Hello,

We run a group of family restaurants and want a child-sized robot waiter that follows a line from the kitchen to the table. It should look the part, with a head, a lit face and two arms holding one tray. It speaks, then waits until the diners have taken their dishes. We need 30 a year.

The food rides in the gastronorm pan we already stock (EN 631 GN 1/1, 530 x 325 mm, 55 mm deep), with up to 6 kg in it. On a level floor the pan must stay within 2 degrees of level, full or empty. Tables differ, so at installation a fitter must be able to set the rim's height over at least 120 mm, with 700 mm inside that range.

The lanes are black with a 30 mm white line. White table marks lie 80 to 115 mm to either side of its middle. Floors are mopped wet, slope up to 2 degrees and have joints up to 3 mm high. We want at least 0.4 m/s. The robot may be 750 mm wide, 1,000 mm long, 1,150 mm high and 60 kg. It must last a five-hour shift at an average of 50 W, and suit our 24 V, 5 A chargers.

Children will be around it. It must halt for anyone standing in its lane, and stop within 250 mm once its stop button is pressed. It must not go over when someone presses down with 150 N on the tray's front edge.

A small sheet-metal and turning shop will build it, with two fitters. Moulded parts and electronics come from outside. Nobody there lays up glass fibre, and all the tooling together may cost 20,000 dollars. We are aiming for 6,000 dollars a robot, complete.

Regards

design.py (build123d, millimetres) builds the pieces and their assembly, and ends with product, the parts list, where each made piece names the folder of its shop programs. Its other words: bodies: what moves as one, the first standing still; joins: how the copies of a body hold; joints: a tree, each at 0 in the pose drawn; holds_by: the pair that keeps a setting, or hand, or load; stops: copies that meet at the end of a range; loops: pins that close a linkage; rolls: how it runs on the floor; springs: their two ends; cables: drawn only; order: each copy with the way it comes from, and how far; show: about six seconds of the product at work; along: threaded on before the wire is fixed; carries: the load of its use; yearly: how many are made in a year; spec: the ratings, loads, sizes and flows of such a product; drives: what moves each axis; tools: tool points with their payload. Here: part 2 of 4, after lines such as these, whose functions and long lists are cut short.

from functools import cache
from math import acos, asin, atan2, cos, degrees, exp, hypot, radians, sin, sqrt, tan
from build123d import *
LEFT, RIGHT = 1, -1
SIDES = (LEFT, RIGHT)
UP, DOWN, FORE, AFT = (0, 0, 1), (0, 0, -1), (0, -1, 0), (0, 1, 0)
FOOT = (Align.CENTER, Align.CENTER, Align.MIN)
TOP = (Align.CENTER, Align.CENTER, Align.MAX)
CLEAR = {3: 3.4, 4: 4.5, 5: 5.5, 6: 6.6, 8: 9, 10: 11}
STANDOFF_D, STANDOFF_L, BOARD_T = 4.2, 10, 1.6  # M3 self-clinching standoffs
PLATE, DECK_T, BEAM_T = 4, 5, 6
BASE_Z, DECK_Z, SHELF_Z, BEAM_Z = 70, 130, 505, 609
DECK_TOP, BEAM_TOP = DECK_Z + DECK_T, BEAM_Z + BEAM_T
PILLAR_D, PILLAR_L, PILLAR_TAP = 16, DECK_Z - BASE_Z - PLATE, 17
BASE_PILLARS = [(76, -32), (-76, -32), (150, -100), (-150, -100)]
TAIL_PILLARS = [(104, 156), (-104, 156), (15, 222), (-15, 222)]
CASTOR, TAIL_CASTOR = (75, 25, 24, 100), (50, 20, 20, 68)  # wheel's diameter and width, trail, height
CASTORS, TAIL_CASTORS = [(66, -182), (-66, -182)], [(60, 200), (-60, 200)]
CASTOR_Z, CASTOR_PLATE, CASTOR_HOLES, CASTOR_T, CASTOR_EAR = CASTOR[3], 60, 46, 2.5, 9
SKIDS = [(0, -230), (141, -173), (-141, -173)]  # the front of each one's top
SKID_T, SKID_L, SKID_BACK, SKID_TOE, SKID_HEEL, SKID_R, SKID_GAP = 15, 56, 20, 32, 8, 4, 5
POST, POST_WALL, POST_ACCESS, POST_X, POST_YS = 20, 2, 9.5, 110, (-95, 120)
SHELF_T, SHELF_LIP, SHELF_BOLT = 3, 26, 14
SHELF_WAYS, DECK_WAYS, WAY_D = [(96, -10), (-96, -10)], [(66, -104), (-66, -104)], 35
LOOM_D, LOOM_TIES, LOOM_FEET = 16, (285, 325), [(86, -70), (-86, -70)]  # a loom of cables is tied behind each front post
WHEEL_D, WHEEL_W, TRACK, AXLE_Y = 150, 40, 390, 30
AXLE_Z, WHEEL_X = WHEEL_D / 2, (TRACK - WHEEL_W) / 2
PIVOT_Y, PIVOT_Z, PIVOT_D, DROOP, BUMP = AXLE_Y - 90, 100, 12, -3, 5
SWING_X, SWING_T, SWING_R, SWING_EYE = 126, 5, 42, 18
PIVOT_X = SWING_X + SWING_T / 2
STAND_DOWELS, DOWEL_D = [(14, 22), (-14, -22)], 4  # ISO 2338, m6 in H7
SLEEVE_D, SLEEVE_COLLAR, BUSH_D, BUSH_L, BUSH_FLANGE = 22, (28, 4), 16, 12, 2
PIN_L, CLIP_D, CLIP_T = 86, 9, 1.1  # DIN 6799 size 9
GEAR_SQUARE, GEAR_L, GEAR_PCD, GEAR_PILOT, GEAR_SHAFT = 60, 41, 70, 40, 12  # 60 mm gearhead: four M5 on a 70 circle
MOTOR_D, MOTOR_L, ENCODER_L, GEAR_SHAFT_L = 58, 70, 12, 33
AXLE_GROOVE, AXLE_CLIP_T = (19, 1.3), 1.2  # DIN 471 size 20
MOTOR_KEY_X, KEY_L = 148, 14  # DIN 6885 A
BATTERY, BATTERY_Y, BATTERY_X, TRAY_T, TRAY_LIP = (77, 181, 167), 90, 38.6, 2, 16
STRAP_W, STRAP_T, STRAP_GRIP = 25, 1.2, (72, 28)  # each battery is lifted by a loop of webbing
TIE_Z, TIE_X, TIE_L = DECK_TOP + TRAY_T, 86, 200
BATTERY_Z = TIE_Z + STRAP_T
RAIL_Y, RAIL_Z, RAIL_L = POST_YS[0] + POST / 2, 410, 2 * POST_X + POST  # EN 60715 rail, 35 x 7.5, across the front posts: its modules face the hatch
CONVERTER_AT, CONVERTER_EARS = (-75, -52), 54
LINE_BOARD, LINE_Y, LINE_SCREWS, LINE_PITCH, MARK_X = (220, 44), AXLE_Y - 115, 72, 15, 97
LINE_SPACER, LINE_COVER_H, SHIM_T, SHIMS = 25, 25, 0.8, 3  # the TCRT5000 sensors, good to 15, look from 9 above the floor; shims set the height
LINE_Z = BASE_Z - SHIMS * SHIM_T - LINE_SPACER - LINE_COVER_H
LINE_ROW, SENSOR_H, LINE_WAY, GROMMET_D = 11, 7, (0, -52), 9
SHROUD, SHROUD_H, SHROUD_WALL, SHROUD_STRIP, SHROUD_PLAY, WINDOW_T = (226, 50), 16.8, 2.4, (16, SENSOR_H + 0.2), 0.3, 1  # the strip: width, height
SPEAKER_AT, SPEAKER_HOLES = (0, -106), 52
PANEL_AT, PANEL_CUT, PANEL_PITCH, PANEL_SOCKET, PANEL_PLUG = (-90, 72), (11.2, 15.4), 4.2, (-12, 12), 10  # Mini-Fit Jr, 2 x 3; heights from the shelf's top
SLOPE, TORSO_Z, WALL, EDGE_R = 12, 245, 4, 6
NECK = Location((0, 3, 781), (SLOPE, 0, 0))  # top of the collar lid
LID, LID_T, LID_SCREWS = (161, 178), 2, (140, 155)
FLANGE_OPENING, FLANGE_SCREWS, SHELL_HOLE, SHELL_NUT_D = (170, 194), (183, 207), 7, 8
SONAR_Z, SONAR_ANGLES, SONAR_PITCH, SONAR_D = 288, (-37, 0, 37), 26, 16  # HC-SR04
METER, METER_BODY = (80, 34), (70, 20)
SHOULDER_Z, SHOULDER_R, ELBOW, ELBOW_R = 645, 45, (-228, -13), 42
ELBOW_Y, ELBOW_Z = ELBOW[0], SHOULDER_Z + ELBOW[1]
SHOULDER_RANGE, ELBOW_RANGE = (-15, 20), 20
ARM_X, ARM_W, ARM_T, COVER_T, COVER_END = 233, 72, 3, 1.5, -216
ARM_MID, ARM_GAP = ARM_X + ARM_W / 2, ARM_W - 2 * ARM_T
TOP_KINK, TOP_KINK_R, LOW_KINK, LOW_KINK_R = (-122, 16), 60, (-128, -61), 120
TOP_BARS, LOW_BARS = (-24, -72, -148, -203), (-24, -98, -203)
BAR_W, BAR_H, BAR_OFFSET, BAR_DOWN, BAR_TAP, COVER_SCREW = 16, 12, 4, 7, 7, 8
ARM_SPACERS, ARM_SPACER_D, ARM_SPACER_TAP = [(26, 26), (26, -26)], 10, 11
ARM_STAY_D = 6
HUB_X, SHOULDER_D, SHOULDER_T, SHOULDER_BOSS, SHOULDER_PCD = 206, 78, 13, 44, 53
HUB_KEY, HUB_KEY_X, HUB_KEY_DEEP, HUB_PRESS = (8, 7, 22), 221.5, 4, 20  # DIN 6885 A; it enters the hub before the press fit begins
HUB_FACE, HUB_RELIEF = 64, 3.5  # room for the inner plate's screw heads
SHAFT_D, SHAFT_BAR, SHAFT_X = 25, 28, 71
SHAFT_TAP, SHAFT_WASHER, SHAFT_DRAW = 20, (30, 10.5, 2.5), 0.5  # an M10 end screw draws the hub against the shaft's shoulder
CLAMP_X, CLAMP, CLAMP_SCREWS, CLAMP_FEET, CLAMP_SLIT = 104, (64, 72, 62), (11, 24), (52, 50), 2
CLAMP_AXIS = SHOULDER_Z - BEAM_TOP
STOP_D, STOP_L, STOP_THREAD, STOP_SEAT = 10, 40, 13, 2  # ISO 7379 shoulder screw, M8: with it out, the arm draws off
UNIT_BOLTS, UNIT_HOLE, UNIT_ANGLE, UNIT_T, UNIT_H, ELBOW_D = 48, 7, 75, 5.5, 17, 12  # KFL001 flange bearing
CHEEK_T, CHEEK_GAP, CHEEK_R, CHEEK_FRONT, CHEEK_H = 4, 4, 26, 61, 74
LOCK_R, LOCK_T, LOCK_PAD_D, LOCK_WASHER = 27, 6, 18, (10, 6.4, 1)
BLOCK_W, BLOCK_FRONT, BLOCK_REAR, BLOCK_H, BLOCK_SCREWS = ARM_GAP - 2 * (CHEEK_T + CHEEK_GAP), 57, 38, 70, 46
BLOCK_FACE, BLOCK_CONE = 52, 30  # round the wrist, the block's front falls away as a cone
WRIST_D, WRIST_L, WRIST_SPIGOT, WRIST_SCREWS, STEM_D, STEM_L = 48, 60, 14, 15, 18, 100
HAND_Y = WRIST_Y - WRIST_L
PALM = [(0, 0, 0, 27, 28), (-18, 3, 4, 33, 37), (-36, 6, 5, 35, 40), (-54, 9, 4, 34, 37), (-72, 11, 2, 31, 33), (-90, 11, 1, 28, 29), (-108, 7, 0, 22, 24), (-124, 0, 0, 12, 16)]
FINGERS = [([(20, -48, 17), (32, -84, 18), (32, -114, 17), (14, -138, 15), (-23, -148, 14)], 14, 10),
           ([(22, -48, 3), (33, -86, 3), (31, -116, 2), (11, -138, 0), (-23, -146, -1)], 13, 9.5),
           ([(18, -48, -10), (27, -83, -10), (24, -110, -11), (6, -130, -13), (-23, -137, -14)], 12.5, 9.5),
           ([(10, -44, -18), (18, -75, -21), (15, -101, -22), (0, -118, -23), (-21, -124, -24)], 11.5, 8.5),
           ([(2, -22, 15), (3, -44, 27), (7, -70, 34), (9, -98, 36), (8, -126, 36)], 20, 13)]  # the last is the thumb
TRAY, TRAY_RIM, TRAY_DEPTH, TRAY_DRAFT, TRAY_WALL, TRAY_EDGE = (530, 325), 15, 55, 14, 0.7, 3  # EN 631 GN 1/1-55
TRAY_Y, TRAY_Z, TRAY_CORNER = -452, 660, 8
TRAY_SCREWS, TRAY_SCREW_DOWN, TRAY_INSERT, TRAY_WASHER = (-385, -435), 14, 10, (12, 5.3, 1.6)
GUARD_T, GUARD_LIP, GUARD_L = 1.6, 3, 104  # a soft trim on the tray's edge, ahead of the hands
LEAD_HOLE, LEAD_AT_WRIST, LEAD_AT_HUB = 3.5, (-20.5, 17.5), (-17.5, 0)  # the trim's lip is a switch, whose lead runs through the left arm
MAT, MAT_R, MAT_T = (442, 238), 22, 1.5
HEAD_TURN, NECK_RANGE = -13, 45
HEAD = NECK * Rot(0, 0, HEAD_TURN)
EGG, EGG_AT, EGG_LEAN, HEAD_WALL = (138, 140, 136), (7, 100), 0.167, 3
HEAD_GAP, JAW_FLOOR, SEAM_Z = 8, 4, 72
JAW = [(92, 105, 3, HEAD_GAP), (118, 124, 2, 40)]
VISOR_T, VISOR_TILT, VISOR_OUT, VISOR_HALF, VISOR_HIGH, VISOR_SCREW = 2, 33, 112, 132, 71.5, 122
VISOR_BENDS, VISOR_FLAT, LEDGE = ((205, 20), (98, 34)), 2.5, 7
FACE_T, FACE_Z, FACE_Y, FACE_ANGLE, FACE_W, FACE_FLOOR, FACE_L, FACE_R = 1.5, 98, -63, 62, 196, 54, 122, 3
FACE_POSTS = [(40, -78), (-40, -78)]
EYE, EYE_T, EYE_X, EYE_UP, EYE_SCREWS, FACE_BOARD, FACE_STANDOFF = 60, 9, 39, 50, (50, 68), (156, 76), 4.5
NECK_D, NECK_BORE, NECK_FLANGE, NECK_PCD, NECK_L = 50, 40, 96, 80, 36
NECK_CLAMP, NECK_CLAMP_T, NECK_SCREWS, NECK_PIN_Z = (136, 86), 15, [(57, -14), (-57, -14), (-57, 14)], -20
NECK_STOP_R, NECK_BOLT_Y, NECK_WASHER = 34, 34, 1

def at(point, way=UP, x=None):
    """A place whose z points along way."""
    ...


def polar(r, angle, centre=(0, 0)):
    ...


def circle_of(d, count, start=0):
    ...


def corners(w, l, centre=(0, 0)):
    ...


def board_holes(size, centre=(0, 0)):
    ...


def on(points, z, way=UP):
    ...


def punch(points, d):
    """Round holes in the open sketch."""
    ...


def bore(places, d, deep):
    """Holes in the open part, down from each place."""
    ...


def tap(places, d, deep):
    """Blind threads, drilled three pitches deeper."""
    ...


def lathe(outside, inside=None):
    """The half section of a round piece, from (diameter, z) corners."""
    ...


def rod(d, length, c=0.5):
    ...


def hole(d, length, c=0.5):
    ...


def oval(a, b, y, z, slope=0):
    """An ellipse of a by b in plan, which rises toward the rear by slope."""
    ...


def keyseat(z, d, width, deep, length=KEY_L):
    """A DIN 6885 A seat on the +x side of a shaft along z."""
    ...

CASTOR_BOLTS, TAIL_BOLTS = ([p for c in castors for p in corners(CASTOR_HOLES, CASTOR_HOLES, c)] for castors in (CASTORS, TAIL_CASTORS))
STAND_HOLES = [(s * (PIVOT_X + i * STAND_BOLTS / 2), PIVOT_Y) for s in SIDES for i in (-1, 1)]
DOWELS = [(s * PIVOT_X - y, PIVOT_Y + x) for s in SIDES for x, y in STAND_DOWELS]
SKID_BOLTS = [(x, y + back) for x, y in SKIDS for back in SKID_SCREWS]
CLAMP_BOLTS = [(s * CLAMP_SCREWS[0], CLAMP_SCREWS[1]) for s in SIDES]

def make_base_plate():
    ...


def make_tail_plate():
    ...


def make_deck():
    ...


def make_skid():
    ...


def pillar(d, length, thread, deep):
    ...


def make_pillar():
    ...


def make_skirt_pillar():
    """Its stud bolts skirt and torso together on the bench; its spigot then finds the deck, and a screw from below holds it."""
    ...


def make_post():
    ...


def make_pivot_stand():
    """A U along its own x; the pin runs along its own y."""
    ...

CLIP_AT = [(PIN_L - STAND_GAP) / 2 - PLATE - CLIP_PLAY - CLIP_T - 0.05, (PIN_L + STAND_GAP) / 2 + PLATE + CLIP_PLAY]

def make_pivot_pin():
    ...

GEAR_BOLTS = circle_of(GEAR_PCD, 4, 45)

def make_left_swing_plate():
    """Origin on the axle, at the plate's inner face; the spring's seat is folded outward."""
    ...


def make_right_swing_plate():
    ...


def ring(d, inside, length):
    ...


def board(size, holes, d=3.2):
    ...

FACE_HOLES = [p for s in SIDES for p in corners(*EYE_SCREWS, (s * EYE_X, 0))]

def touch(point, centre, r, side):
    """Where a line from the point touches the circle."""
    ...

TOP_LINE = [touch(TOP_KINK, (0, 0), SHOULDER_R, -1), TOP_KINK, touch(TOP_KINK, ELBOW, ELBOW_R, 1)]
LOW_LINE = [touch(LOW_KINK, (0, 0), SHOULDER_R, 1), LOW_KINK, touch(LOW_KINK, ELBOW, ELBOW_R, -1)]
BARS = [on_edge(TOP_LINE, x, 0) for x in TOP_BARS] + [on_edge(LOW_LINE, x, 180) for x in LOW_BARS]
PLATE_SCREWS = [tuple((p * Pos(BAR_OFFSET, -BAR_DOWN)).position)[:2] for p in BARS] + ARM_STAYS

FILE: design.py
COVER_HOLES = [p * at((-BAR_OFFSET, COVER_T, z), AFT) for p in BARS for z in (COVER_SCREW, ARM_W - COVER_SCREW)]
HUB_BOLTS = circle_of(SHOULDER_PCD, 6, 30)
UNIT_HOLES = [polar(UNIT_BOLTS / 2, a, ELBOW) for a in (UNIT_ANGLE, UNIT_ANGLE + 180)]
LOCK = polar(LOCK_R, 180, ELBOW)  # a lock screw in each plate


@cache
def arm_outline():
    with BuildSketch() as outline:
        with BuildLine() as edge:
            Polyline(*TOP_LINE)
            Polyline(*LOW_LINE)
            ThreePointArc(TOP_LINE[0], (SHOULDER_R, 0), LOW_LINE[0])
            ThreePointArc(TOP_LINE[2], polar(ELBOW_R, 180, ELBOW), LOW_LINE[2])
        make_face()
        for kink, r in ((TOP_KINK, TOP_KINK_R), (LOW_KINK, LOW_KINK_R)):
            fillet(outline.vertices().sort_by_distance(kink)[0], r)
    return outline.sketch


def arm_plate(inner):
    with BuildPart() as part:
        with BuildSketch():
            add(arm_outline())
            punch(PLATE_SCREWS, CLEAR[3])
            punch(ARM_SPACERS, CLEAR[4])
            punch([*UNIT_HOLES, LOCK], CLEAR[6])
            punch([ELBOW], ELBOW_D + 2)
            if inner:
                punch([(0, 0)], SHAFT_D + 0.3)
                punch(HUB_BOLTS, CLEAR[6])
                punch([LEAD_AT_HUB], LEAD_HOLE)
        extrude(amount=ARM_T)
    return part.part


def make_inner_arm_plate():
    return arm_plate(True)


def make_outer_arm_plate():
    return arm_plate(False)


def arm_cover(way, holes):
    with BuildPart() as part:
        with BuildSketch():
            offset(arm_outline(), COVER_T)
            add(arm_outline(), mode=Mode.SUBTRACT)
            with Locations((COVER_END, way * 0.25)):
                Rectangle(300, 100, align=(Align.MIN, Align.MIN if way > 0 else Align.MAX), mode=Mode.INTERSECT)
        extrude(amount=ARM_W)
        bore([p * Pos(0, 0, 1) for p in holes], CLEAR[3] + 0.2, COVER_T + 2)
    return part.part


def make_top_cover():
    return arm_cover(1, COVER_HOLES[:2 * len(TOP_BARS)])


def make_bottom_cover():
    return arm_cover(-1, COVER_HOLES[2 * len(TOP_BARS):])


BAR_TAPS = [at((BAR_OFFSET, -BAR_DOWN, 0), DOWN), at((BAR_OFFSET, -BAR_DOWN, ARM_GAP))]
BAR_CROSS = [at((-BAR_OFFSET, 0, z - ARM_T), AFT) for z in (COVER_SCREW, ARM_W - COVER_SCREW)]


def make_arm_bar():
    with BuildPart() as part:
        Box(BAR_W, BAR_H, ARM_GAP, align=(Align.CENTER, Align.MAX, Align.MIN))
        tap(BAR_TAPS + BAR_CROSS, 3, BAR_TAP)
    return part.part


def make_arm_spacer():
    return pillar(ARM_SPACER_D, ARM_GAP, 4, ARM_SPACER_TAP)


def make_arm_stay():
    return pillar(ARM_STAY_D, ARM_GAP, 3, BAR_TAP)


HUB_L_ARM = ARM_X - HUB_X
HUB_OUT = [(SHOULDER_BOSS - 1, 0), (SHOULDER_BOSS, 0.5), (SHOULDER_BOSS, HUB_L_ARM - SHOULDER_T), (SHOULDER_D - 1, HUB_L_ARM - SHOULDER_T),
           (SHOULDER_D, HUB_L_ARM - SHOULDER_T + 0.5), (SHOULDER_D, HUB_L_ARM - HUB_RELIEF - 0.5), (SHOULDER_D - 1, HUB_L_ARM - HUB_RELIEF),
           (HUB_FACE, HUB_L_ARM - HUB_RELIEF), (HUB_FACE, HUB_L_ARM)]
HUB_TAPS, HUB_WAY = on([(z, y) for y, z in HUB_BOLTS], HUB_L_ARM), on([(LEAD_AT_HUB[1], -LEAD_AT_HUB[0])], HUB_L_ARM)
HUB_KEYWAY = (HUB_KEY[0], 15.8)  # DIN 6885: width, reach from the axis


def make_shoulder_hub():
    with BuildPart() as part:
        revolve(lathe(HUB_OUT, hole(SHAFT_D, HUB_L_ARM)), Axis.Z)
        bore(HUB_TAPS, 6, SHOULDER_T)
        bore(HUB_WAY, LEAD_HOLE, HUB_L_ARM)
        Box(*HUB_KEYWAY[::-1], HUB_L_ARM, align=(Align.MIN, Align.CENTER, Align.MIN), mode=Mode.SUBTRACT)
    return part.part


SHAFT_L, SHAFT_SEAT = ARM_X + ARM_T - SHAFT_DRAW - SHAFT_X, CLAMP_X + CLAMP[0] / 2 + 0.3 - SHAFT_X
HUB_SEAT = HUB_X - SHAFT_X
SHAFT_OUT = [(SHAFT_D - 2.04, 0), (SHAFT_D - 0.04, 1), (SHAFT_D - 0.04, SHAFT_SEAT), (SHAFT_BAR, SHAFT_SEAT), (SHAFT_BAR, HUB_SEAT), (SHAFT_D + 0.04, HUB_SEAT),
             (SHAFT_D + 0.04, HUB_SEAT + HUB_PRESS), (SHAFT_D - 0.04, HUB_SEAT + HUB_PRESS + 0.2), (SHAFT_D - 0.04, SHAFT_L - 1), (SHAFT_D - 2.04, SHAFT_L)]
SHAFT_KEY = (HUB_KEY_X - SHAFT_X, SHAFT_D, HUB_KEY[0], HUB_KEY_DEEP, HUB_KEY[2])  # place, shaft, width, depth, length
STOP_HOLE, STOP_SINK = at((SHAFT_D / 2, 0, CLAMP_X - SHAFT_X), (1, 0, 0)), SHAFT_D / 2 - STOP_SEAT


def make_shoulder_shaft():
    with BuildPart() as part:
        revolve(lathe(SHAFT_OUT), Axis.Z)
        keyseat(*SHAFT_KEY)
        tap([at((0, 0, SHAFT_L))], 10, SHAFT_TAP)
        bore([STOP_HOLE], 8, SHAFT_D)
        bore([STOP_HOLE], STOP_D, STOP_SINK)
    return part.part


# The stop screw meets the top edge of this slot at each end of the shoulder's range. Its width lets each arm out by 2, to suit the tray.
STOP_SLOT = [(CLAMP[2] - CLAMP_AXIS) * tan(radians(a)) + way * (STOP_D / 2 / cos(radians(a)) + 0.03) for a, way in zip(SHOULDER_RANGE, (-1, 1))]
STOP_SLOT_W, STOP_SLOT_DEEP = STOP_D + 4, 26
CLAMP_JAW = CLAMP[2] - CLAMP_AXIS - CLAMP_SLIT / 2


def make_shoulder_clamp():
    """Two M10 at 40 N m hold 150 N m before the jaw's leverage; someone who presses on the tray's corner asks up to 114 of one clamp. Their heads are under the beam, for a key from the hatch."""
    w, l, h = CLAMP
    with BuildPart() as part:
        Box(w, l, h, align=FOOT)
        with BuildSketch(Plane.XY.offset(h)):
            with Locations((0, sum(STOP_SLOT) / 2)):
                SlotOverall(STOP_SLOT[1] - STOP_SLOT[0], STOP_SLOT_W, rotation=90)
        extrude(amount=-STOP_SLOT_DEEP, mode=Mode.SUBTRACT)
        with Locations((0, 0, CLAMP_AXIS)):
            Box(w, l / 2, CLAMP_SLIT, align=(Align.CENTER, Align.MIN, Align.CENTER), mode=Mode.SUBTRACT)
        revolve(Pos(-w / 2, 0, CLAMP_AXIS) * Rot(0, 90, 0) * lathe(hole(SHAFT_D, w)), Axis((0, 0, CLAMP_AXIS), (1, 0, 0)), mode=Mode.SUBTRACT)
        bore(on(CLAMP_BOLTS, 0, DOWN), CLEAR[10], CLAMP_AXIS)
        bore(on(CLAMP_BOLTS, h), 10, CLAMP_JAW)
        tap(on(corners(*CLAMP_FEET), 0, DOWN), 6, PILLAR_TAP)
    return part.part


BLOCK_MID, BLOCK_TAP = -(BLOCK_FRONT + BLOCK_REAR) / 2, 11
CHEEK_HOLES = [(BLOCK_MID, s * BLOCK_SCREWS / 2) for s in SIDES]
LOCK_SWEEP = ELBOW_RANGE - 0.55


def make_wrist_cheek():
    """Origin on the elbow's axis. The ends of the arc slot are the elbow's stops."""
    tip = (-sqrt(CHEEK_FRONT ** 2 + 8 ** 2 - (CHEEK_H / 2) ** 2), CHEEK_H / 2)
    knee = (-BLOCK_REAR + 6, CHEEK_H / 2)
    top = [tip, knee, touch(knee, (0, 0), CHEEK_R, -1)]
    low = [(x, -y) for x, y in top]
    with BuildPart() as part:
        with BuildSketch() as side:
            with BuildLine():
                Polyline(*top)
                Polyline(*low)
                ThreePointArc(top[2], (CHEEK_R, 0), low[2])
                ThreePointArc(top[0], (-CHEEK_FRONT, 0), low[0])
            make_face()
            fillet(side.vertices().filter_by(lambda v: v.X < 0), 8)
            punch([(0, 0)], ELBOW_D)
            punch(CHEEK_HOLES, CLEAR[4])
            with BuildLine(mode=Mode.PRIVATE) as arc:
                CenterArc((0, 0), LOCK_R, 180 - LOCK_SWEEP, 2 * LOCK_SWEEP)
            SlotArc(arc.edges()[0], CLEAR[6], mode=Mode.SUBTRACT)
        extrude(amount=CHEEK_T)
    return part.part


BLOCK_TAPS = [at((x, y, z), way) for z, way in ((0, DOWN), (BLOCK_W, UP)) for x, y in CHEEK_HOLES]
BLOCK_HOLES = [at((-BLOCK_FRONT, y, BLOCK_W / 2), (-1, 0, 0)) for y in (0, WRIST_SCREWS, -WRIST_SCREWS)]
BLOCK_WAY = [at((-BLOCK_FRONT, LEAD_AT_WRIST[1], BLOCK_W / 2 + LEAD_AT_WRIST[0]), (-1, 0, 0))]


def make_wrist_block():
    t = BLOCK_FRONT - BLOCK_REAR
    with BuildPart() as part:
        with Locations((BLOCK_MID, 0)):
            Box(t, BLOCK_H, BLOCK_W, align=FOOT)
        with Locations(BLOCK_HOLES[0]):
            Cone(BLOCK_FACE / 2 + t / tan(radians(BLOCK_CONE)), BLOCK_FACE / 2, t, align=TOP, mode=Mode.INTERSECT)
        tap(BLOCK_TAPS, 4, BLOCK_TAP)
        bore(BLOCK_HOLES[:1], WRIST_SPIGOT, t)
        bore(BLOCK_HOLES[1:], CLEAR[6], t)
        bore(BLOCK_WAY, LEAD_HOLE, t)
    return part.part


def make_lock_plate():
    """The nut of an elbow's lock: its screw squeezes a cheek between it and the lock pad. All clamped faces are bare of paint."""
    with BuildPart() as part:
        with BuildSketch():
            with Locations((-LOCK_R - 8, 0)):
                RectangleRounded(LOCK_R + 22, 30, 8, align=(Align.MIN, Align.CENTER))
            punch([(0, 0)], ELBOW_D + 0.4)
            punch([(-LOCK_R, 0)], 6)
        extrude(amount=LOCK_T)
    return part.part


def make_lock_pad():
    """Fills the gap between cheek and arm plate. At 6 N m on its screw each of the four locks holds 40 N m; tray and payload ask 19 of them all."""
    return ring(LOCK_PAD_D, CLEAR[6], CHEEK_GAP)


ELBOW_X, ELBOW_FIT = ARM_X - UNIT_H - 2, ELBOW_D - 0.03
BLOCK_X = ARM_MID - BLOCK_W / 2
ELBOW_STEPS = [x - ELBOW_X for x in (BLOCK_X + LOCK_T + 0.1, BLOCK_X + BLOCK_W - LOCK_T - 0.1, ARM_X + ARM_W + UNIT_H + 1, ARM_X + ARM_W + UNIT_H + 7)]
ELBOW_OUT = [(ELBOW_FIT - 2, 0), (ELBOW_FIT, 1), (ELBOW_FIT, ELBOW_STEPS[0]), (20, ELBOW_STEPS[0]), (20, ELBOW_STEPS[1]), (ELBOW_FIT, ELBOW_STEPS[1]),
             (ELBOW_FIT, ELBOW_STEPS[2] - 0.5), (ELBOW_FIT - 1, ELBOW_STEPS[2]), (9, ELBOW_STEPS[2]), (9, ELBOW_STEPS[3] - 0.5), (8, ELBOW_STEPS[3])]


def make_elbow_shaft():
    with BuildPart() as part:
        revolve(lathe(ELBOW_OUT), Axis.Z)
    return part.part


SPIGOT_L, WRIST_TAP = 8, 14
WRIST_OUT = [(WRIST_SPIGOT - 1.05, -SPIGOT_L), (WRIST_SPIGOT - 0.05, 0.5 - SPIGOT_L), (WRIST_SPIGOT - 0.05, 0), (WRIST_D - 2, 0), (WRIST_D, 1), (WRIST_D, WRIST_L),
             (STEM_D, WRIST_L), (STEM_D, WRIST_L + STEM_L - 1), (STEM_D - 2, WRIST_L + STEM_L)]
WRIST_TAPS = on([(0, s * WRIST_SCREWS) for s in SIDES], 0, DOWN)


def make_wrist():
    """Its stem is the hand's core. The hand is glued on it, not cast round it"""
    with BuildPart() as part:
        revolve(lathe(WRIST_OUT), Axis.Z)
        tap(WRIST_TAPS, 6, WRIST_TAP)
    return part.part


def finger(points, root, tip):
    """Tapers along its curve, and ends in a ball."""
    path = Edge.make_spline(points)
    ball = tip / path.length
    rows = [((1 - ball) * k / 8, root + (tip - root) * k / 8) for k in range(9)]
    rows += [(1 - ball + ball * sin(radians(a)), tip * cos(radians(a))) for a in (25, 50, 70, 83)]
    return Solid.make_loft([Wire.make_circle(r, Plane(path @ u, (path % u).cross(Vector(UP)), path % u)) for u, r in rows])


def tray_well(down):
    """The outside of the tray's well, so far below its rim."""
    return [size - 2 * (TRAY_RIM + down * tan(radians(TRAY_DRAFT))) for size in TRAY]


# On the outside of the tray's sloping end walls, pointing in
TRAY_HOLES = [at((s * tray_well(TRAY_SCREW_DOWN)[0] / 2, y, TRAY_Z - TRAY_SCREW_DOWN), (-s, 0, tan(radians(TRAY_DRAFT))), AFT) for s in SIDES for y in TRAY_SCREWS]


@cache
def make_left_hand():
    """Origin at the end of the wrist. The palm slopes with the tray's wall, which lies against it; the rim lies under the thumb."""
    rim, rim_z = TRAY[0] / 2 - ARM_MID, TRAY_Z - ELBOW_Z
    screws = [Pos(-ARM_MID, -HAND_Y, -ELBOW_Z) * p for p in TRAY_HOLES[:len(TRAY_SCREWS)]]
    with BuildPart() as part:
        add(Solid.make_loft([Wire([Edge.make_ellipse(b, a, Plane((x, y, z), UP, AFT))]) for y, x, z, a, b in PALM]))
        for digit in FINGERS:
            add(finger(*digit))
        with BuildSketch(Plane.XZ.offset(25)):  # the pad round the core
            with Locations((-8, 3)):
                RectangleRounded(48, 36, 7)
        extrude(amount=STEM_L - 19)
        with Locations(screws[0]):
            Box(400, 200, 40, align=FOOT, mode=Mode.SUBTRACT)
        with Locations((rim + 0.5, 0, rim_z + 0.3)):
            Box(40, 400, TRAY_EDGE + 0.8, align=(Align.MAX, Align.CENTER, Align.MAX), mode=Mode.SUBTRACT)
        bore([at((0, 0, 0), AFT)], STEM_D + 0.4, STEM_L + 1)
        bore(screws, 6, TRAY_INSERT + 2)
    return part.part


def make_right_hand():
    with BuildPart() as part:
        add(mirror(make_left_hand(), Plane.YZ, mode=Mode.PRIVATE))
    return part.part


def make_mat():
    with BuildPart() as part:
        with BuildSketch():
            RectangleRounded(*MAT, MAT_R)
        extrude(amount=MAT_T)
    return part.part


# ---------------------------------------------------------------- head

def egg(wall, low):
    """The helmet above a level, or with a wall the room in it."""
    a, b, c = (v - wall for v in EGG)
    ball = Solid.make_sphere(1, angle1=degrees(asin((low - EGG_AT[1]) / c))).rotate(Axis.Z, 90)
    return ball.transform_geometry(Matrix([[a, 0, 0, 0], [0, b, EGG_LEAN * c, EGG_AT[0]], [0, 0, c, EGG_AT[1]], [0, 0, 0, 1]]))


def egg_row(wall, z):
    a, b, c = (v - wall for v in EGG)
    share = sqrt(1 - ((z - EGG_AT[1]) / c) ** 2)
    return a * share, b * share, EGG_AT[0] + EGG_LEAN * (z - EGG_AT[1]), z


VISOR_AT = Location((0, *EGG_AT), (90 - VISOR_TILT, 0, 0)) * Pos(0, 0, VISOR_OUT)  # the middle of its inner face: y up, z out


def on_visor(s):
    """The place on the visor's inner face that lies s along it from the middle."""
    (r1, a1), (r2, _) = VISOR_BENDS
    place, left, way = Location(), abs(s), 1 if s > 0 else -1
    for length, r in ((r1 * radians(a1), r1), (VISOR_FLAT, None), (VISOR_HALF, r2)):
        run = min(left, length)
        place *= Pos(0, 0, -r) * Rot(0, way * degrees(run / r), 0) * Pos(0, 0, r) if r else Pos(way * run, 0, 0)
        left -= run
    return place


def visor_span(s):
    """The middle and the half height of the pointed oval."""
    return -13.5 + 5.5 * (s / VISOR_HALF) ** 2, VISOR_HIGH * (1 - abs(s / (VISOR_HALF + 2)) ** 2.15)


def visor_band(half, more, low, high):
    """The pointed oval out to half, more all round, from low to high over the visor's inner face."""
    sections = []
    for k in range(-11, 12):
        mid, h = visor_span(half * k / 11)
        h += more * (1 + 0.5 * (k / 11) ** 2)
        sections.append(on_visor(half * k / 11) * Wire.make_polygon([(0, mid - h, low), (0, mid + h, low), (0, mid + h, high), (0, mid - h, high)]))
    return Solid.make_loft(sections)


VISOR_HOLES = [on_visor(s * VISOR_SCREW) * Pos(0, visor_span(VISOR_SCREW)[0], VISOR_T) for s in SIDES]


def make_visor():
    with BuildPart() as part:
        add(visor_band(VISOR_HALF, 0, 0, VISOR_T))
        bore([p * Pos(0, 0, 1) for p in VISOR_HOLES], CLEAR[3] + 0.2, VISOR_T + 2)
    return part.part


def make_helmet():
    with BuildPart() as part:
        add(egg(0, SEAM_Z))
        with BuildPart(mode=Mode.SUBTRACT):
            add(egg(HEAD_WALL, SEAM_Z - 2))
            add(visor_band(VISOR_HALF + 4, 7, -6, 25).moved(VISOR_AT), mode=Mode.SUBTRACT)  # leaves a ledge for the visor
        add(visor_band(VISOR_HALF + 0.6, 0.5, 0, 30).moved(VISOR_AT), mode=Mode.SUBTRACT)
        add(visor_band(VISOR_SCREW - 6, -LEDGE, -15, 10).moved(VISOR_AT), mode=Mode.SUBTRACT)
        bore([VISOR_AT * p for p in VISOR_HOLES], 4, 10)
    return part.part


NECK_BOLTS = circle_of(NECK_PCD, 4, 45)
JAW_TOP = HEAD_GAP + JAW_FLOOR


def make_jaw():
    rows = [*JAW, egg_row(0, SEAM_Z)]
    a, b, y, z = egg_row(HEAD_WALL + 0.25, SEAM_Z)
    with BuildPart() as part:
        add(Solid.make_loft([oval(*row) for row in rows]))
        with BuildPart(mode=Mode.SUBTRACT):
            add(Solid.make_loft([oval(p - 3.8, q - 3.8, v, w) for p, q, v, w in rows]))
            split(bisect_by=Plane.XY.offset(JAW_TOP))
        with BuildSketch(Plane.XY.offset(SEAM_Z - 4)):  # the lip that the helmet is glued over
            with Locations((0, y)):
                Ellipse(a, b)
                Ellipse(a - 2.5, b - 2.5, mode=Mode.SUBTRACT)
        extrude(amount=8)
        with Locations(*on(FACE_POSTS, JAW_TOP - 1)):
            Cylinder(6, FACE_Z - JAW_TOP + 1, align=FOOT)
        bore(on(FACE_POSTS, FACE_Z), 5, 9)
        bore(on(NECK_BOLTS, JAW_TOP), CLEAR[5], JAW_FLOOR)
        bore(on([(0, 0)], JAW_TOP), NECK_BORE, JAW_FLOOR)
    return part.part


FACE_FOLD = Location((0, FACE_Y, FACE_Z + FACE_T + FACE_R), (FACE_ANGLE, 0, 0)) * Pos(0, 0, -FACE_R)  # front of the slanted part: y up along it, z out
FACE_EYES = FACE_FOLD * Pos(0, EYE_UP, 0)


def make_face_plate():
    """It comes out, with its board, through the visor's opening."""
    with BuildPart() as part:
        with BuildSketch(Plane.XY.offset(FACE_Z)):
            with Locations((0, FACE_Y)):
                Ellipse(FACE_W / 2, FACE_FLOOR)
                Rectangle(FACE_W, FACE_FLOOR, align=(Align.CENTER, Align.MAX), mode=Mode.INTERSECT)
            punch(FACE_POSTS, CLEAR[4])
        extrude(amount=FACE_T)
        with BuildSketch(Plane.XZ.offset(-FACE_Y)):
            with Locations((0, FACE_Z + FACE_T / 2)):
                Rectangle(FACE_W, FACE_T)
        revolve(axis=Axis((0, FACE_Y, FACE_Z + FACE_T + FACE_R), (1, 0, 0)), revolution_arc=FACE_ANGLE)
        with BuildSketch(Plane(FACE_FOLD)) as slant:
            Rectangle(FACE_W, FACE_L, align=(Align.CENTER, Align.MIN))
            fillet(slant.vertices().group_by(Axis.Y)[-1], 78)
            with Locations(*[(s * EYE_X, EYE_UP) for s in SIDES]):
                Rectangle(EYE + 1, EYE + 1, mode=Mode.SUBTRACT)
            punch([(x, y + EYE_UP) for x, y in FACE_HOLES], CLEAR[3])
        extrude(amount=-FACE_T)
    return part.part


NECK_Z = HEAD_GAP - NECK_L
NECK_OUT = [(NECK_D - 2.1, 0), (NECK_D - 0.1, 1), (NECK_D - 0.1, 1 - NECK_Z), (NECK_FLANGE - 1, 1 - NECK_Z), (NECK_FLANGE, 1.5 - NECK_Z),
            (NECK_FLANGE, NECK_L - 0.5), (NECK_FLANGE - 1, NECK_L)]
NECK_PIN = at((0, -NECK_D / 2, NECK_PIN_Z - NECK_Z), FORE)


def make_neck():
    with BuildPart() as part:
        revolve(lathe(NECK_OUT, hole(NECK_BORE, NECK_L, 1)), Axis.Z)
        bore(on(NECK_BOLTS, NECK_L), 5, HEAD_GAP)
        bore([NECK_PIN], 5, 8)
    return part.part

def make_neck_washer():
    return ring(NECK_D + 20, NECK_D + 0.5, NECK_WASHER)


# The heads of two screws under the clamp are the neck's stops.
NECK_STOPS = [polar(NECK_STOP_R, -90 + s * (NECK_RANGE + degrees(asin(6.05 / NECK_STOP_R)))) for s in SIDES]
NECK_SLIT, NECK_EAR = 4, 20
NECK_BOLT = at((NECK_EAR, NECK_BOLT_Y, NECK_CLAMP_T / 2), (1, 0, 0))


@cache
def neck_clamp_outline():
    w, l = NECK_CLAMP
    with BuildSketch() as plan:
        RectangleRounded(w, 50, 10)
        Circle(l / 2 - 2)
        Rectangle(2 * NECK_EAR, l / 2, align=(Align.CENTER, Align.MIN))
        with Locations(*[(s * (NECK_EAR + 20), 45) for s in SIDES]):
            RectangleRounded(40, 40, 4, mode=Mode.SUBTRACT)
        fillet(plan.vertices().filter_by(lambda v: abs(v.Y + 25) < 0.1 and abs(v.X) < l / 2), 6)
    return plan.sketch


def make_neck_clamp():
    with BuildPart() as part:
        with BuildSketch():
            add(neck_clamp_outline())
            punch([(0, 0)], NECK_D)
            Rectangle(NECK_SLIT, NECK_CLAMP[1], align=(Align.CENTER, Align.MIN), mode=Mode.SUBTRACT)
            punch(NECK_SCREWS + NECK_STOPS, 4)
        extrude(amount=NECK_CLAMP_T)
        bore([NECK_BOLT], CLEAR[5], 2 * NECK_EAR)
    return part.part


# ---------------------------------------------------------------- bought parts

HEADS = {"ISO4762": {4: (7, 4), 5: (8.5, 5), 6: (10, 6), 8: (13, 8), 10: (16, 10)}, "ISO7380": {3: (5.7, 1.65), 4: (7.6, 2.2), 5: (9.5, 2.75), 6: (10.5, 3.3)},
         "ISO7045": {3: (5.6, 2.4), 4: (8, 3.1), 5: (9.5, 3.7)}}
NUTS = {3: (5.5, 2.4, 4), 4: (7, 3.2, 5), 5: (8, 4.7, 6.2), 6: (10, 5.2, 7), 8: (13, 6.8, 9.2)}  # across flats, height, height with its nylon ring
KEYS = {3: 2, 4: 2.5, 5: 3, 6: 4, 8: 5, 10: 7}


@cache
def make_screw(standard, d, length):
    across, high = HEADS[standard][d]
    with BuildPart() as part:
        with BuildSketch(Plane.XZ):
            with BuildLine():
                rim = {"ISO4762": 0.9, "ISO7380": 0.15, "ISO7045": 0.45}[standard] * high
                top = {"ISO4762": 0.45, "ISO7380": 0.25, "ISO7045": 0.3}[standard] * across
                Polyline((top, high), (0, high), (0, -length), (0.38 * d, -length), (d / 2, 0.12 * d - length), (d / 2, 0), (across / 2, 0), (across / 2, rim))
                SagittaArc((across / 2, rim), (top, high), -0.1 * (high - rim))
            make_face()
        revolve(axis=Axis.Z)
        with BuildSketch(Plane.XY.offset(high)):
            if standard == "ISO7045":
                Rectangle(0.9 * d, 0.2 * d)
                Rectangle(0.2 * d, 0.9 * d)
            else:
                RegularPolygon((KEYS[d] + (standard == "ISO4762")) / 2, 6, major_radius=False)
        extrude(amount=-0.55 * high, mode=Mode.SUBTRACT)
    return part.part


@cache
def make_nut(d, locking=True):
    flats, high, ringed = NUTS[d]
    with BuildPart() as part:
        with BuildSketch():
            RegularPolygon(flats / 2, 6, major_radius=False)
        extrude(amount=high)
        if locking:
            Cylinder(0.46 * flats, ringed, align=FOOT)
        bore([at((0, 0, ringed))], d, ringed)
    return part.part


def make_tie_rod():
    with BuildPart() as part:
        Cylinder(3, TIE_L, align=TOP)
    return part.part


def make_bushing(t):
    r = WAY_D - 0.2
    with BuildPart() as part:
        revolve(lathe([(r - 1, -3), (r + 1.2, -0.1), (r, -0.1), (r, t), (r + 4, t), (r + 4, t + 1.5)], [(r - 2.6, -3), (r - 2.6, t + 1.5)]), Axis.Z)
    return part.part


def make_grommet():
    lip, t = GROMMET_D + 3, SHROUD_WALL
    with BuildPart() as part:
        revolve(lathe([(lip, -1.5), (lip, 0), (GROMMET_D, 0), (GROMMET_D, t), (lip, t), (lip, t + 1.5)], [(5, -1.5), (5, t + 1.5)]), Axis.Z)
    return part.part


def make_panel_socket():
    """Origin in the shelf's top: its flange lies on the shelf, and its barbs catch under it."""
    (w, l), (low, high) = (size - 0.2 for size in PANEL_CUT), PANEL_SOCKET
    with BuildPart() as part:
        with BuildSketch(Plane.YZ):
            Polygon((0, low), (l / 2, low), (l / 2, -SHELF_T - 4), (l / 2 + 0.7, -SHELF_T - 0.1), (l / 2, -SHELF_T - 0.1), (l / 2, 0), (l / 2 + 3, 0), (l / 2 + 3, 1.5),
                    (l / 2, 1.5), (l / 2, high), (0, high), align=None)
            mirror(about=Plane.YZ)
        extrude(amount=w / 2, both=True)
        with Locations((0, 0, high)):
            Box(w - 2, l - 2, 9, align=TOP, mode=Mode.SUBTRACT)
        with BuildSketch(Plane.XZ):  # the ramp that the plug's latch hooks under
            Polygon((w / 2, high - 4), (w / 2 + 0.8, high - 4), (w / 2, high - 1), align=None)
        extrude(amount=1.7, both=True)
    return part.part


def make_panel_plug():
    """Origin in the socket's mouth."""
    w, l = (size - 0.2 for size in PANEL_CUT)
    with BuildPart() as part:
        Box(w, l, PANEL_PLUG, align=FOOT)
        Box(w - 2.3, l - 2.3, 8.5, align=TOP)
        with BuildSketch(Plane.XZ):  # latch
            with Locations((w / 2, 0)):
                Polygon((0, 3), (1, 3), (1, -4.1), (0.2, -4.1), (1, -6.5), (2.2, -6.5), (2.2, PANEL_PLUG), (1, PANEL_PLUG), (1, 4.2), (0, 4.2), align=None)
        extrude(amount=2, both=True)
    return part.part


def make_set_screw(d, length):
    with BuildPart() as part:
        Cylinder(d / 2, length, align=TOP)
        with BuildSketch():
            RegularPolygon(d / 4, 6, major_radius=False)
        extrude(amount=-0.39 * length, mode=Mode.SUBTRACT)
    return part.part


def make_spring_pin(d, length):
    """ISO 8752, as it sits in its hole; free, it is 0.4 to 0.8 larger."""
    with BuildPart() as part:
        revolve(lathe(rod(d + 0.04, length, 0.1 * d), [(0.6 * d, 0), (0.6 * d, length)]), Axis.Z)
        Box(d, 0.06 * d, length, align=(Align.MIN, Align.CENTER, Align.MIN), mode=Mode.SUBTRACT)
    return part.part


def make_dowel():
    with BuildPart() as part:
        revolve(lathe(rod(DOWEL_D, 2 * PLATE, 0.4)), Axis.Z)
    return part.part


def make_stop_screw():
    """ISO 7379; origin on the face that its shoulder seats on."""
    d = STOP_D - 0.03
    with BuildPart() as part:
        revolve(lathe([(6.5, -STOP_THREAD), (8, 0.75 - STOP_THREAD), (8, 0), (d, 0), (d, STOP_L), (16, STOP_L), (16, STOP_L + 6.5), (15, STOP_L + 7)]), Axis.Z)
        with BuildSketch(Plane.XY.offset(STOP_L + 7)):
            RegularPolygon(2.5, 6, major_radius=False)
        extrude(amount=-4, mode=Mode.SUBTRACT)
    return part.part


def make_shell_nut():
    """Its knurled barrel sits in the torso's foot flange, its collar on top of it."""
    with BuildPart() as part:
        revolve(lathe([(SHELL_NUT_D - 0.6, -WALL), (SHELL_NUT_D + 0.04, 0.5 - WALL), (SHELL_NUT_D + 0.04, 0), (16, 0), (16, 3)], [(6, -WALL), (6, 3)]), Axis.Z)
    return part.part


def make_cable_tie():
    """Round a post, and the loom behind it."""
    with BuildPart() as part:
        with BuildSketch(mode=Mode.PRIVATE) as loop:
            with Locations((0, LOOM_D / 2)):
                Rectangle(POST + 0.1, POST + LOOM_D + 0.1)
            fillet(loop.vertices().group_by(Axis.Y)[-1], LOOM_D / 2 - 0.5)
            fillet(loop.vertices().group_by(Axis.Y)[0], POST_WALL)
        with BuildSketch():
            offset(loop.sketch, 1.2)
            with Locations((0, -POST / 2 - 3)):
                Rectangle(7, 5)
            add(loop.sketch, mode=Mode.SUBTRACT)
        extrude(amount=4.8)
    return part.part


def make_insert(d, length):
    with BuildPart() as part:
        Cylinder((d + 1) / 2, length, align=TOP)
        bore([Pos()], d, length)
    return part.part


def make_key(width, high, length=KEY_L):
    with BuildPart() as part:
        with BuildSketch(Plane.YZ):
            SlotOverall(length, width, rotation=90)
        extrude(amount=high)
    return part.part


def make_e_clip():
    with BuildPart() as part:
        with BuildSketch():
            Circle(9.25)
            Circle(CLIP_D / 2, mode=Mode.SUBTRACT)
            Rectangle(12, 7.6, align=(Align.MIN, Align.CENTER), mode=Mode.SUBTRACT)
        extrude(amount=CLIP_T)
    return part.part


def make_axle_clip():
    """DIN 471, as it sits in its groove."""
    r = AXLE_GROOVE[0] / 2
    with BuildPart() as part:
        with BuildSketch():
            Circle(r + 2.3)
            Circle(r, mode=Mode.SUBTRACT)
            Rectangle(2 * r, 2, align=(Align.MIN, Align.CENTER), mode=Mode.SUBTRACT)
        extrude(amount=AXLE_CLIP_T)
    return part.part


def make_bush():  # ISO 2795, r7 in H7
    with BuildPart() as part:
        revolve(lathe([(20, 0), (20, BUSH_FLANGE), (BUSH_D + 0.04, BUSH_FLANGE), (BUSH_D + 0.04, BUSH_L - 0.5), (BUSH_D - 1, BUSH_L)], hole(PIVOT_D, BUSH_L, 0.3)), Axis.Z)
    return part.part


def make_tube_nut():
    with BuildPart() as part:
        Box(POST - 2 * POST_WALL, POST - 2 * POST_WALL, 24, align=TOP)
        bore([Pos()], 8, 24)
    return part.part


def make_hex_spacer():
    with BuildPart() as part:
        with BuildSketch():
            RegularPolygon(3.5, 6, major_radius=False)
        extrude(amount=LINE_SPACER)
        bore([at((0, 0, LINE_SPACER))], 4, LINE_SPACER)
    return part.part


def make_gearmotor():
    """Origin on the gearhead's face, output toward +z; the encoder is on its tail."""
    with BuildPart() as part:
        with BuildSketch():
            RectangleRounded(GEAR_SQUARE, GEAR_SQUARE, 4)
            punch(GEAR_BOLTS, CLEAR[5])
        extrude(amount=-GEAR_L)
        Cylinder(GEAR_PILOT / 2, SWING_T + 2, align=FOOT)
        Cylinder(MOTOR_D / 2, GEAR_L + MOTOR_L, align=TOP)
        Cylinder(20, GEAR_L + MOTOR_L + ENCODER_L, align=TOP)
        bore([at((0, 0, SWING_T + 2))], GEAR_SHAFT + 0.1, SWING_T + 26)
    return part.part


def make_gearmotor_shaft():
    with BuildPart() as part:
        with Locations((0, 0, -23.9)):
            Cylinder((GEAR_SHAFT - 0.02) / 2, GEAR_SHAFT_L + 23.9, align=FOOT)
        keyseat(MOTOR_KEY_X - SWING_X, GEAR_SHAFT, 4, 2.5)
    return part.part


def make_castor_plate():
    with BuildPart() as part:
        with BuildSketch():
            RectangleRounded(CASTOR_PLATE, CASTOR_PLATE, 6)
            punch(corners(CASTOR_HOLES, CASTOR_HOLES), CLEAR[6])
        extrude(amount=-CASTOR_T)
        Cylinder(22, 7, align=TOP)
        Cylinder(5, 14.2, align=TOP)
        with Locations((0, 0, -14.2)):
            Cylinder(9, 2, align=TOP)
    return part.part


def castor_axle(size):
    d, width, trail, high = size
    return at((0, trail, d / 2 - high), (1, 0, 0))


def make_castor_fork(size):
    width, axle_at = size[1], castor_axle(size)
    with BuildPart() as part:
        with BuildSketch(Plane.YZ):
            with Locations((0, -12)):
                Rectangle(32, 4)
            with Locations(tuple(axle_at.position)[1:]):
                Circle(8)
            make_hull()
        extrude(amount=width / 2 + 4, both=True)
        Box(width + 3, 100, 200, mode=Mode.SUBTRACT)
        with Locations((0, 0, -7.1)):
            Cylinder(22, 7, align=TOP)
        with Locations(axle_at):
            Cylinder(3, width + 10)
        bore([Pos()], 10.1, 15)
    return part.part


def make_castor_wheel(size):
    d, width = size[:2]
    with BuildPart() as part:
        Cylinder(d / 2, width)
        fillet(part.edges().filter_by(GeomType.CIRCLE), width / 5)
        Cylinder(7, width + 2.6)
        Cylinder(3.05, 2 * width, mode=Mode.SUBTRACT)
    return part.part


POLES, POLE_SINK, POLE_D, POLE_H = [(s * 25, 12 - BATTERY[1] / 2) for s in SIDES], 12, 12, 10  # at the end away from the hatch


def make_battery():
    with BuildPart() as part:
        with BuildSketch():
            RectangleRounded(*BATTERY[:2], 4)
        extrude(amount=BATTERY[2])
        with Locations(*on(POLES, BATTERY[2])):
            Box(22, 22, POLE_SINK, align=TOP, mode=Mode.SUBTRACT)
        with Locations(*on(POLES, BATTERY[2] - POLE_SINK)):
            Cylinder(POLE_D / 2, POLE_H, align=FOOT)
    return part.part


def make_terminal_boot():
    """Drawn free: it stretches over the pole."""
    with BuildPart() as part:
        revolve(lathe([(20, 0), (20, 13), (14, 16)], [(POLE_D - 0.4, 0), (POLE_D - 0.4, 13), (4, 13), (4, 16)]), Axis.Z)
    return part.part


def make_battery_strap():
    """Round the battery's length; its slack stands up behind the battery bar."""
    l, h = BATTERY[1:]
    with BuildPart() as part:
        with BuildSketch(mode=Mode.PRIVATE) as inside:
            with BuildLine():
                Polyline((l / 2, h), (l / 2, 0), (-l / 2, 0), (-l / 2, h), (l / 2 - STRAP_GRIP[0], h))
                SagittaArc((l / 2 - STRAP_GRIP[0], h), (l / 2, h), STRAP_GRIP[1])
            make_face()
        with BuildSketch(Plane.YZ):
            offset(inside.sketch, STRAP_T)
            add(inside.sketch, mode=Mode.SUBTRACT)
        extrude(amount=STRAP_W / 2, both=True)
    return part.part


def make_rail():
    with BuildPart() as part:
        with BuildSketch(Plane.YZ):
            Rectangle(27, 7.5, align=(Align.CENTER, Align.MIN))
            with Locations((0, 7)):
                Rectangle(35, 1)
            with Locations((0, 1)):
                Rectangle(25, 7.5, align=(Align.CENTER, Align.MIN), mode=Mode.SUBTRACT)
        extrude(amount=RAIL_L / 2, both=True)
        bore(on([(s * POST_X, 0) for s in SIDES], 1), CLEAR[5], 1)
    return part.part


MODULE_L, MODULE_SHOULDER, MODULE_POLE, MODULE_ENTRY, ENTRY_DEEP = 80, 48, 31, 30, 3
TERMINALS = (-13.5, -4.5, 4.5, 13.5)  # of a double module


def make_rail_module(width, high, lever):
    """A DIN 43880 housing, hooked under both lips of the rail. Wires go in at its ends; their screws face out."""
    xs = TERMINALS if width > 18 else (0,)
    with BuildPart() as part:
        with BuildSketch(Plane.YZ):
            with Locations((0, 3)):
                Rectangle(MODULE_L, MODULE_SHOULDER - 3, align=(Align.CENTER, Align.MIN))
                Rectangle(45, high - 3, align=(Align.CENTER, Align.MIN))
                Rectangle(33.8, 4.5, align=(Align.CENTER, Align.MIN), mode=Mode.SUBTRACT)
            with Locations((0, 7)):
                Rectangle(35, 1, mode=Mode.SUBTRACT)
        extrude(amount=width / 2, both=True)
        with Locations((0, 5, high)):
            Box(width - 6, lever, 12)
        bore(on([(x, s * MODULE_POLE) for x in xs for s in SIDES], MODULE_SHOULDER), 6, 3)
        bore([at((x, s * MODULE_L / 2, MODULE_ENTRY), (0, s, 0)) for x in xs for s in SIDES], 7.5, ENTRY_DEEP)
    return part.part


def make_module(size):
    with BuildPart() as part:
        add(board(size, board_holes(size)))
        with Locations((0, 0, BOARD_T)):
            Box(size[0] - 20, size[1] - 6, 4, align=FOOT)
        with Locations((0, size[1] / 2 - 4, BOARD_T)):
            Box(16, 6, 9, align=FOOT)
    return part.part


def make_converter():
    with BuildPart() as part:
        with BuildSketch():
            RectangleRounded(CONVERTER_EARS + 12, 16, 4)
            punch([(s * CONVERTER_EARS / 2, 0) for s in SIDES], CLEAR[4])
        extrude(amount=3)
        Box(42, 44, 20, align=FOOT)
        with Locations(*on([(6 * k, 0) for k in range(-2, 3)], 20)):
            Box(3, 44, 4, align=TOP, mode=Mode.SUBTRACT)
    return part.part


def make_speaker():
    with BuildPart() as part:
        with BuildSketch():
            RectangleRounded(66, 66, 7)
            punch(corners(SPEAKER_HOLES, SPEAKER_HOLES), CLEAR[4])
        extrude(amount=2)
        Cone(30, 16, 18, align=FOOT)
        with Locations((0, 0, 17)):
            Cylinder(20, 13, align=FOOT)
        Cone(27, 8, 12, align=FOOT, mode=Mode.SUBTRACT)
    return part.part


def make_sonar():
    """Origin in the barrel's outer face, between the two capsules."""
    with BuildPart() as part:
        with Locations((0, 0, -12)):
            Box(45, 20, BOARD_T, align=TOP)
            with Locations(*[(s * SONAR_PITCH / 2, 0) for s in SIDES]):
                Cylinder(SONAR_D / 2, 12.5, align=FOOT)
        with Locations((15, 0, -13)):
            Box(6, 12, 7, align=TOP)
        bore([Pos(s * SONAR_PITCH / 2, 0, 0.5) for s in SIDES], 11, 2.5)
    return part.part


def make_meter():
    w, l = METER_BODY
    with BuildPart() as part:
        with BuildSketch():
            RectangleRounded(*METER, 3)
        extrude(amount=5)
        chamfer(part.edges().group_by(Axis.Z)[-1], 1)
        with BuildSketch():
            RectangleRounded(w, l, 5.5)
        extrude(amount=-18)
        with Locations((0, 4, 5)):
            Box(w, 20, 1.5, align=TOP, mode=Mode.SUBTRACT)
    return part.part


def make_meter_window():
    with BuildPart() as part:
        Box(METER_BODY[0], 20, 1.5, align=FOOT)
    return part.part


def make_panel_part(d, bezel, knob, high, deep):
    """A threaded barrel through the wall, its bezel and knob outside, its contacts inside."""
    with BuildPart() as part:
        Cylinder(d / 2, 16, align=TOP)
        Cylinder(d / 2 - 1.5, deep, align=TOP)
        Cylinder(bezel / 2, 4, align=FOOT)
        Cylinder(d / 2 - 2, high - 1, align=FOOT)
        with Locations((0, 0, high)):
            Cylinder(knob / 2, 0.4 * high, align=TOP)
        fillet(part.edges().group_by(Axis.Z)[-1], 0.2 * high)
    return part.part


def make_flange_bearing():
    with BuildPart() as part:
        with BuildSketch():
            Circle(19)
            with Locations(*[(s * UNIT_BOLTS / 2, 0) for s in SIDES]):
                Circle(7.5)
            make_hull()
            punch([(s * UNIT_BOLTS / 2, 0) for s in SIDES], UNIT_HOLE)
        extrude(amount=UNIT_T)
        Cylinder(17, 12, align=FOOT)
        fillet(part.edges().group_by(Axis.Z)[-1], 2)
        bore([Pos(0, 0, 12)], 18.1, 12)
        bore([Pos(0, 0, 12)], 26, 2)
    return part.part


def make_flange_bearing_ring():
    with BuildPart() as part:
        revolve(lathe([(18, 0.5), (18, UNIT_H - 0.5), (17, UNIT_H)], [(ELBOW_D, 0.5), (ELBOW_D, UNIT_H)]), Axis.Z)
        bore([at((9, 0, UNIT_H - 2.5), (1, 0, 0))], 3, 4)
    return part.part


def make_tray():
    with BuildPart() as part:
        with BuildSketch():
            RectangleRounded(*TRAY, TRAY_CORNER)
        extrude(amount=-TRAY_EDGE)
        with BuildSketch(Plane.XY.offset(-TRAY_WALL)):
            RectangleRounded(TRAY[0] - 2 * TRAY_WALL, TRAY[1] - 2 * TRAY_WALL, TRAY_CORNER - TRAY_WALL)
        extrude(amount=-TRAY_EDGE, mode=Mode.SUBTRACT)
        for wall, mode in ((0, Mode.ADD), (TRAY_WALL, Mode.SUBTRACT)):
            with BuildPart(mode=mode) as well:
                for down in (0, TRAY_DEPTH - wall):
                    with BuildSketch(Plane.XY.offset(-down)):
                        RectangleRounded(*(size - 2 * wall / cos(radians(TRAY_DRAFT)) for size in tray_well(down)), 36 - wall)
                loft(ruled=True)
                fillet(well.edges().group_by(Axis.Z)[0], 16 - wall)
        bore([Pos(0, -TRAY_Y, -TRAY_Z) * p * Pos(0, 0, 2) for p in TRAY_HOLES], CLEAR[5], 3)
    return part.part


def make_edge_guard():
    """A U that is pushed up over the turned-down edge of the tray's rim. Two conductors in its outer lip meet when it is touched."""
    with BuildPart() as part:
        # the trim, then the room for the edge and for the rim: each from so far outside the edge to so far inside, and so deep
        for outside, inside, deep, mode in ((GUARD_LIP, -TRAY_WALL - GUARD_T, TRAY_EDGE + GUARD_T, Mode.ADD), (0, -TRAY_WALL, TRAY_EDGE, Mode.SUBTRACT), (0, -5, TRAY_WALL, Mode.SUBTRACT)):
            with BuildSketch():
                for out, how in ((outside, Mode.ADD), (inside, Mode.SUBTRACT)):
                    RectangleRounded(TRAY[0] + 2 * out, TRAY[1] + 2 * out, TRAY_CORNER + out, mode=how)
            extrude(amount=-deep, mode=mode)
        split(bisect_by=Plane.XZ.offset(TRAY[1] / 2 - GUARD_L))
    return part.part


def make_led_matrix():
    with BuildPart() as part:
        Box(EYE, EYE, EYE_T, align=FOOT)
        bore([Pos(7.5 * (i - 3.5), 7.5 * (j - 3.5), EYE_T) for i in range(8) for j in range(8)], 5, 0.8)
    return part.part


# ---------------------------------------------------------------- places

def axle(side, x):
    """On a drive's axis, z pointing outward and x up."""
    return at((side * x, AXLE_Y, AXLE_Z), (side, 0, 0), UP)


def pivot(side, x, way=1):
    return at((side * x, PIVOT_Y, PIVOT_Z), (side * way, 0, 0), DOWN)


def shoulder(side, x):
    return at((side * x, 0, SHOULDER_Z), (side, 0, 0), UP)


def in_arm(side, x, thick, point=(0, 0)):
    """The place of an arm's flat piece that lies from x outward."""
    return at((x if side == LEFT else -x - thick, point[0], SHOULDER_Z + point[1]), (1, 0, 0), AFT)


def across_arm(side, x, points, way=1, turn=AFT):
    return [at((side * x, y, SHOULDER_Z + z), (side * way, 0, 0), turn) for y, z in points]


def on_rail(module=None):
    return at((MODULE_XS.get(module, 0), RAIL_Y, RAIL_Z), AFT, (1, 0, 0))


def both(places):
    """The places for the left side, then those for the right."""
    return [p for side in SIDES for p in places(side)]


ARM_OUT = ARM_X + ARM_W
CHEEK_XS = (BLOCK_X - CHEEK_T, BLOCK_X + BLOCK_W)
CHEEK_SCREWS = [(ELBOW[0] + x, ELBOW[1] + y) for x, y in CHEEK_HOLES]
UNIT_WAY, RING_WAY = ((0, *polar(1, UNIT_ANGLE + turn)) for turn in (0, 90))
UNITS = both(lambda s: across_arm(s, ARM_X, [ELBOW], -1, UNIT_WAY) + across_arm(s, ARM_OUT, [ELBOW], 1, UNIT_WAY))
UNIT_RINGS = both(lambda s: across_arm(s, ARM_X, [ELBOW], -1, RING_WAY) + across_arm(s, ARM_OUT, [ELBOW], 1, RING_WAY))
MODULE_XS = {"fuse": 72, "charge fuse": 54, "breaker": 36, "relay": 9, "logic fuse": -18, "brake": -36, "return": -63}
LOCKS = both(lambda s: across_arm(s, ARM_X, [LOCK], -1) + across_arm(s, ARM_OUT, [LOCK]))
BATTERIES = [Pos(s * BATTERY_X, BATTERY_Y, BATTERY_Z) for s in SIDES]
FACE_BOARD_AT = HEAD * FACE_EYES * Pos(0, 0, -FACE_T - FACE_STANDOFF - BOARD_T)
NECK_CLAMP_AT = NECK * Pos(0, 0, -LID_T - NECK_CLAMP_T)
LINE_BOARD_AT = Location((0, LINE_Y, LINE_Z), (180, 0, 0))
DRIVER_Z, BOARDS_Z = DECK_Z + STANDOFF_L, SHELF_Z + STANDOFF_L

if __name__ == "__main__":
    cap, button, pan = (lambda d, length, kind=kind: make_screw(kind, d, length) for kind in HEADS)
    bar, arm_spacer, cheek, unit, unit_ring = make_arm_bar(), make_arm_spacer(), make_wrist_cheek(), make_flange_bearing(), make_flange_bearing_ring()
    short_pillar, skirt_pillar, post, tube_nut = make_pillar(), make_skirt_pillar(), make_post(), make_tube_nut()
    castor_plate, arm_stay, shell_nut = make_castor_plate(), make_arm_stay(), make_shell_nut()
    insert, standoff, wide_washer, set_screw = make_insert(4, 4), ring(STANDOFF_D, 3, STANDOFF_L), ring(18, 6.4, 1.6), make_set_screw(3, 4)
    assembly = Compound(children=[
        Pos(0, 0, DECK_Z) * make_deck(),  # Deck
        Pos(0, 0, BASE_Z) * make_base_plate(),  # Base plate
        Pos(0, 0, BASE_Z) * make_tail_plate(),  # Tail plate
        Pos(*LINE_WAY, BASE_Z) * make_bushing(PLATE),  # Cable bushing
        *[p * make_bushing(DECK_T) for p in on(DECK_WAYS, DECK_Z)],  # Deck bushing
        *[p * make_bushing(SHELF_T) for p in on(SHELF_WAYS, SHELF_Z)],  # Shelf bushing
        *[p * short_pillar for p in on(BASE_PILLARS + TAIL_PILLARS, BASE_Z + PLATE)],  # Pillar
        *[p * cap(6, 16) for p in on(BASE_PILLARS + TAIL_PILLARS, BASE_Z, DOWN) + on(BASE_PILLARS + TAIL_PILLARS, DECK_TOP)],  # Pillar screw
        *[p * castor_plate for p in on(CASTORS, CASTOR_Z)],  # Castor plate
        *[p * make_castor_fork(CASTOR) for p in on(CASTORS, CASTOR_Z)],  # Castor fork
        *[p * castor_axle(CASTOR) * make_castor_wheel(CASTOR) for p in on(CASTORS, CASTOR_Z)],  # Castor wheel
        *[p * ring(12, 6.4, DECK_Z - CASTOR_Z) for p in on(CASTOR_BOLTS, CASTOR_Z)],  # Castor spacer
        *[p * cap(6, 50) for p in on(CASTOR_BOLTS, CASTOR_Z - CASTOR_T, DOWN)],  # Castor screw
        *[p * castor_plate for p in on(TAIL_CASTORS, BASE_Z)],  # Tail castor plate
        *[p * make_castor_fork(TAIL_CASTOR) for p in on(TAIL_CASTORS, BASE_Z)],  # Tail castor fork
        *[p * castor_axle(TAIL_CASTOR) * make_castor_wheel(TAIL_CASTOR) for p in on(TAIL_CASTORS, BASE_Z)],  # Tail castor wheel
        *[p * button(6, 16) for p in on(TAIL_BOLTS, BASE_Z - CASTOR_T, DOWN)],  # Tail castor screw
        *[p * make_nut(6) for p in on(CASTOR_BOLTS, DECK_TOP) + on(TAIL_BOLTS, BASE_Z + PLATE)],  # Castor nut
        *[at((x - SKID_T / 2, y, DECK_Z), (1, 0, 0), AFT) * make_skid() for x, y in SKIDS],  # Skid
        *[p * cap(6, 20) for p in on(SKID_BOLTS, DECK_TOP)],  # Skid screw
        *[p * make_dowel() for p in on(DOWELS, BASE_Z)],  # Stand dowel
        *[Location((s * PIVOT_X, PIVOT_Y, BASE_Z + PLATE), 90) * make_pivot_stand() for s in SIDES],  # Pivot stand
        *[p * cap(8, 20) for p in on(STAND_HOLES, BASE_Z + 2 * PLATE)],  # Stand screw
        *[p * make_nut(8) for p in on(STAND_HOLES, BASE_Z, DOWN)],  # Stand nut
        *[pivot(s, PIVOT_X - PIN_L / 2) * make_pivot_pin() for s in SIDES],  # Pivot pin
        *[pivot(s, PIVOT_X - PIN_L / 2 + z + 0.025) * make_e_clip() for s in SIDES for z in CLIP_AT],  # Pivot clip
        Pos(SWING_X, AXLE_Y, AXLE_Z) * make_left_swing_plate(),  # Left swing plate
        Pos(-SWING_X, AXLE_Y, AXLE_Z) * make_right_swing_plate(),  # Right swing plate
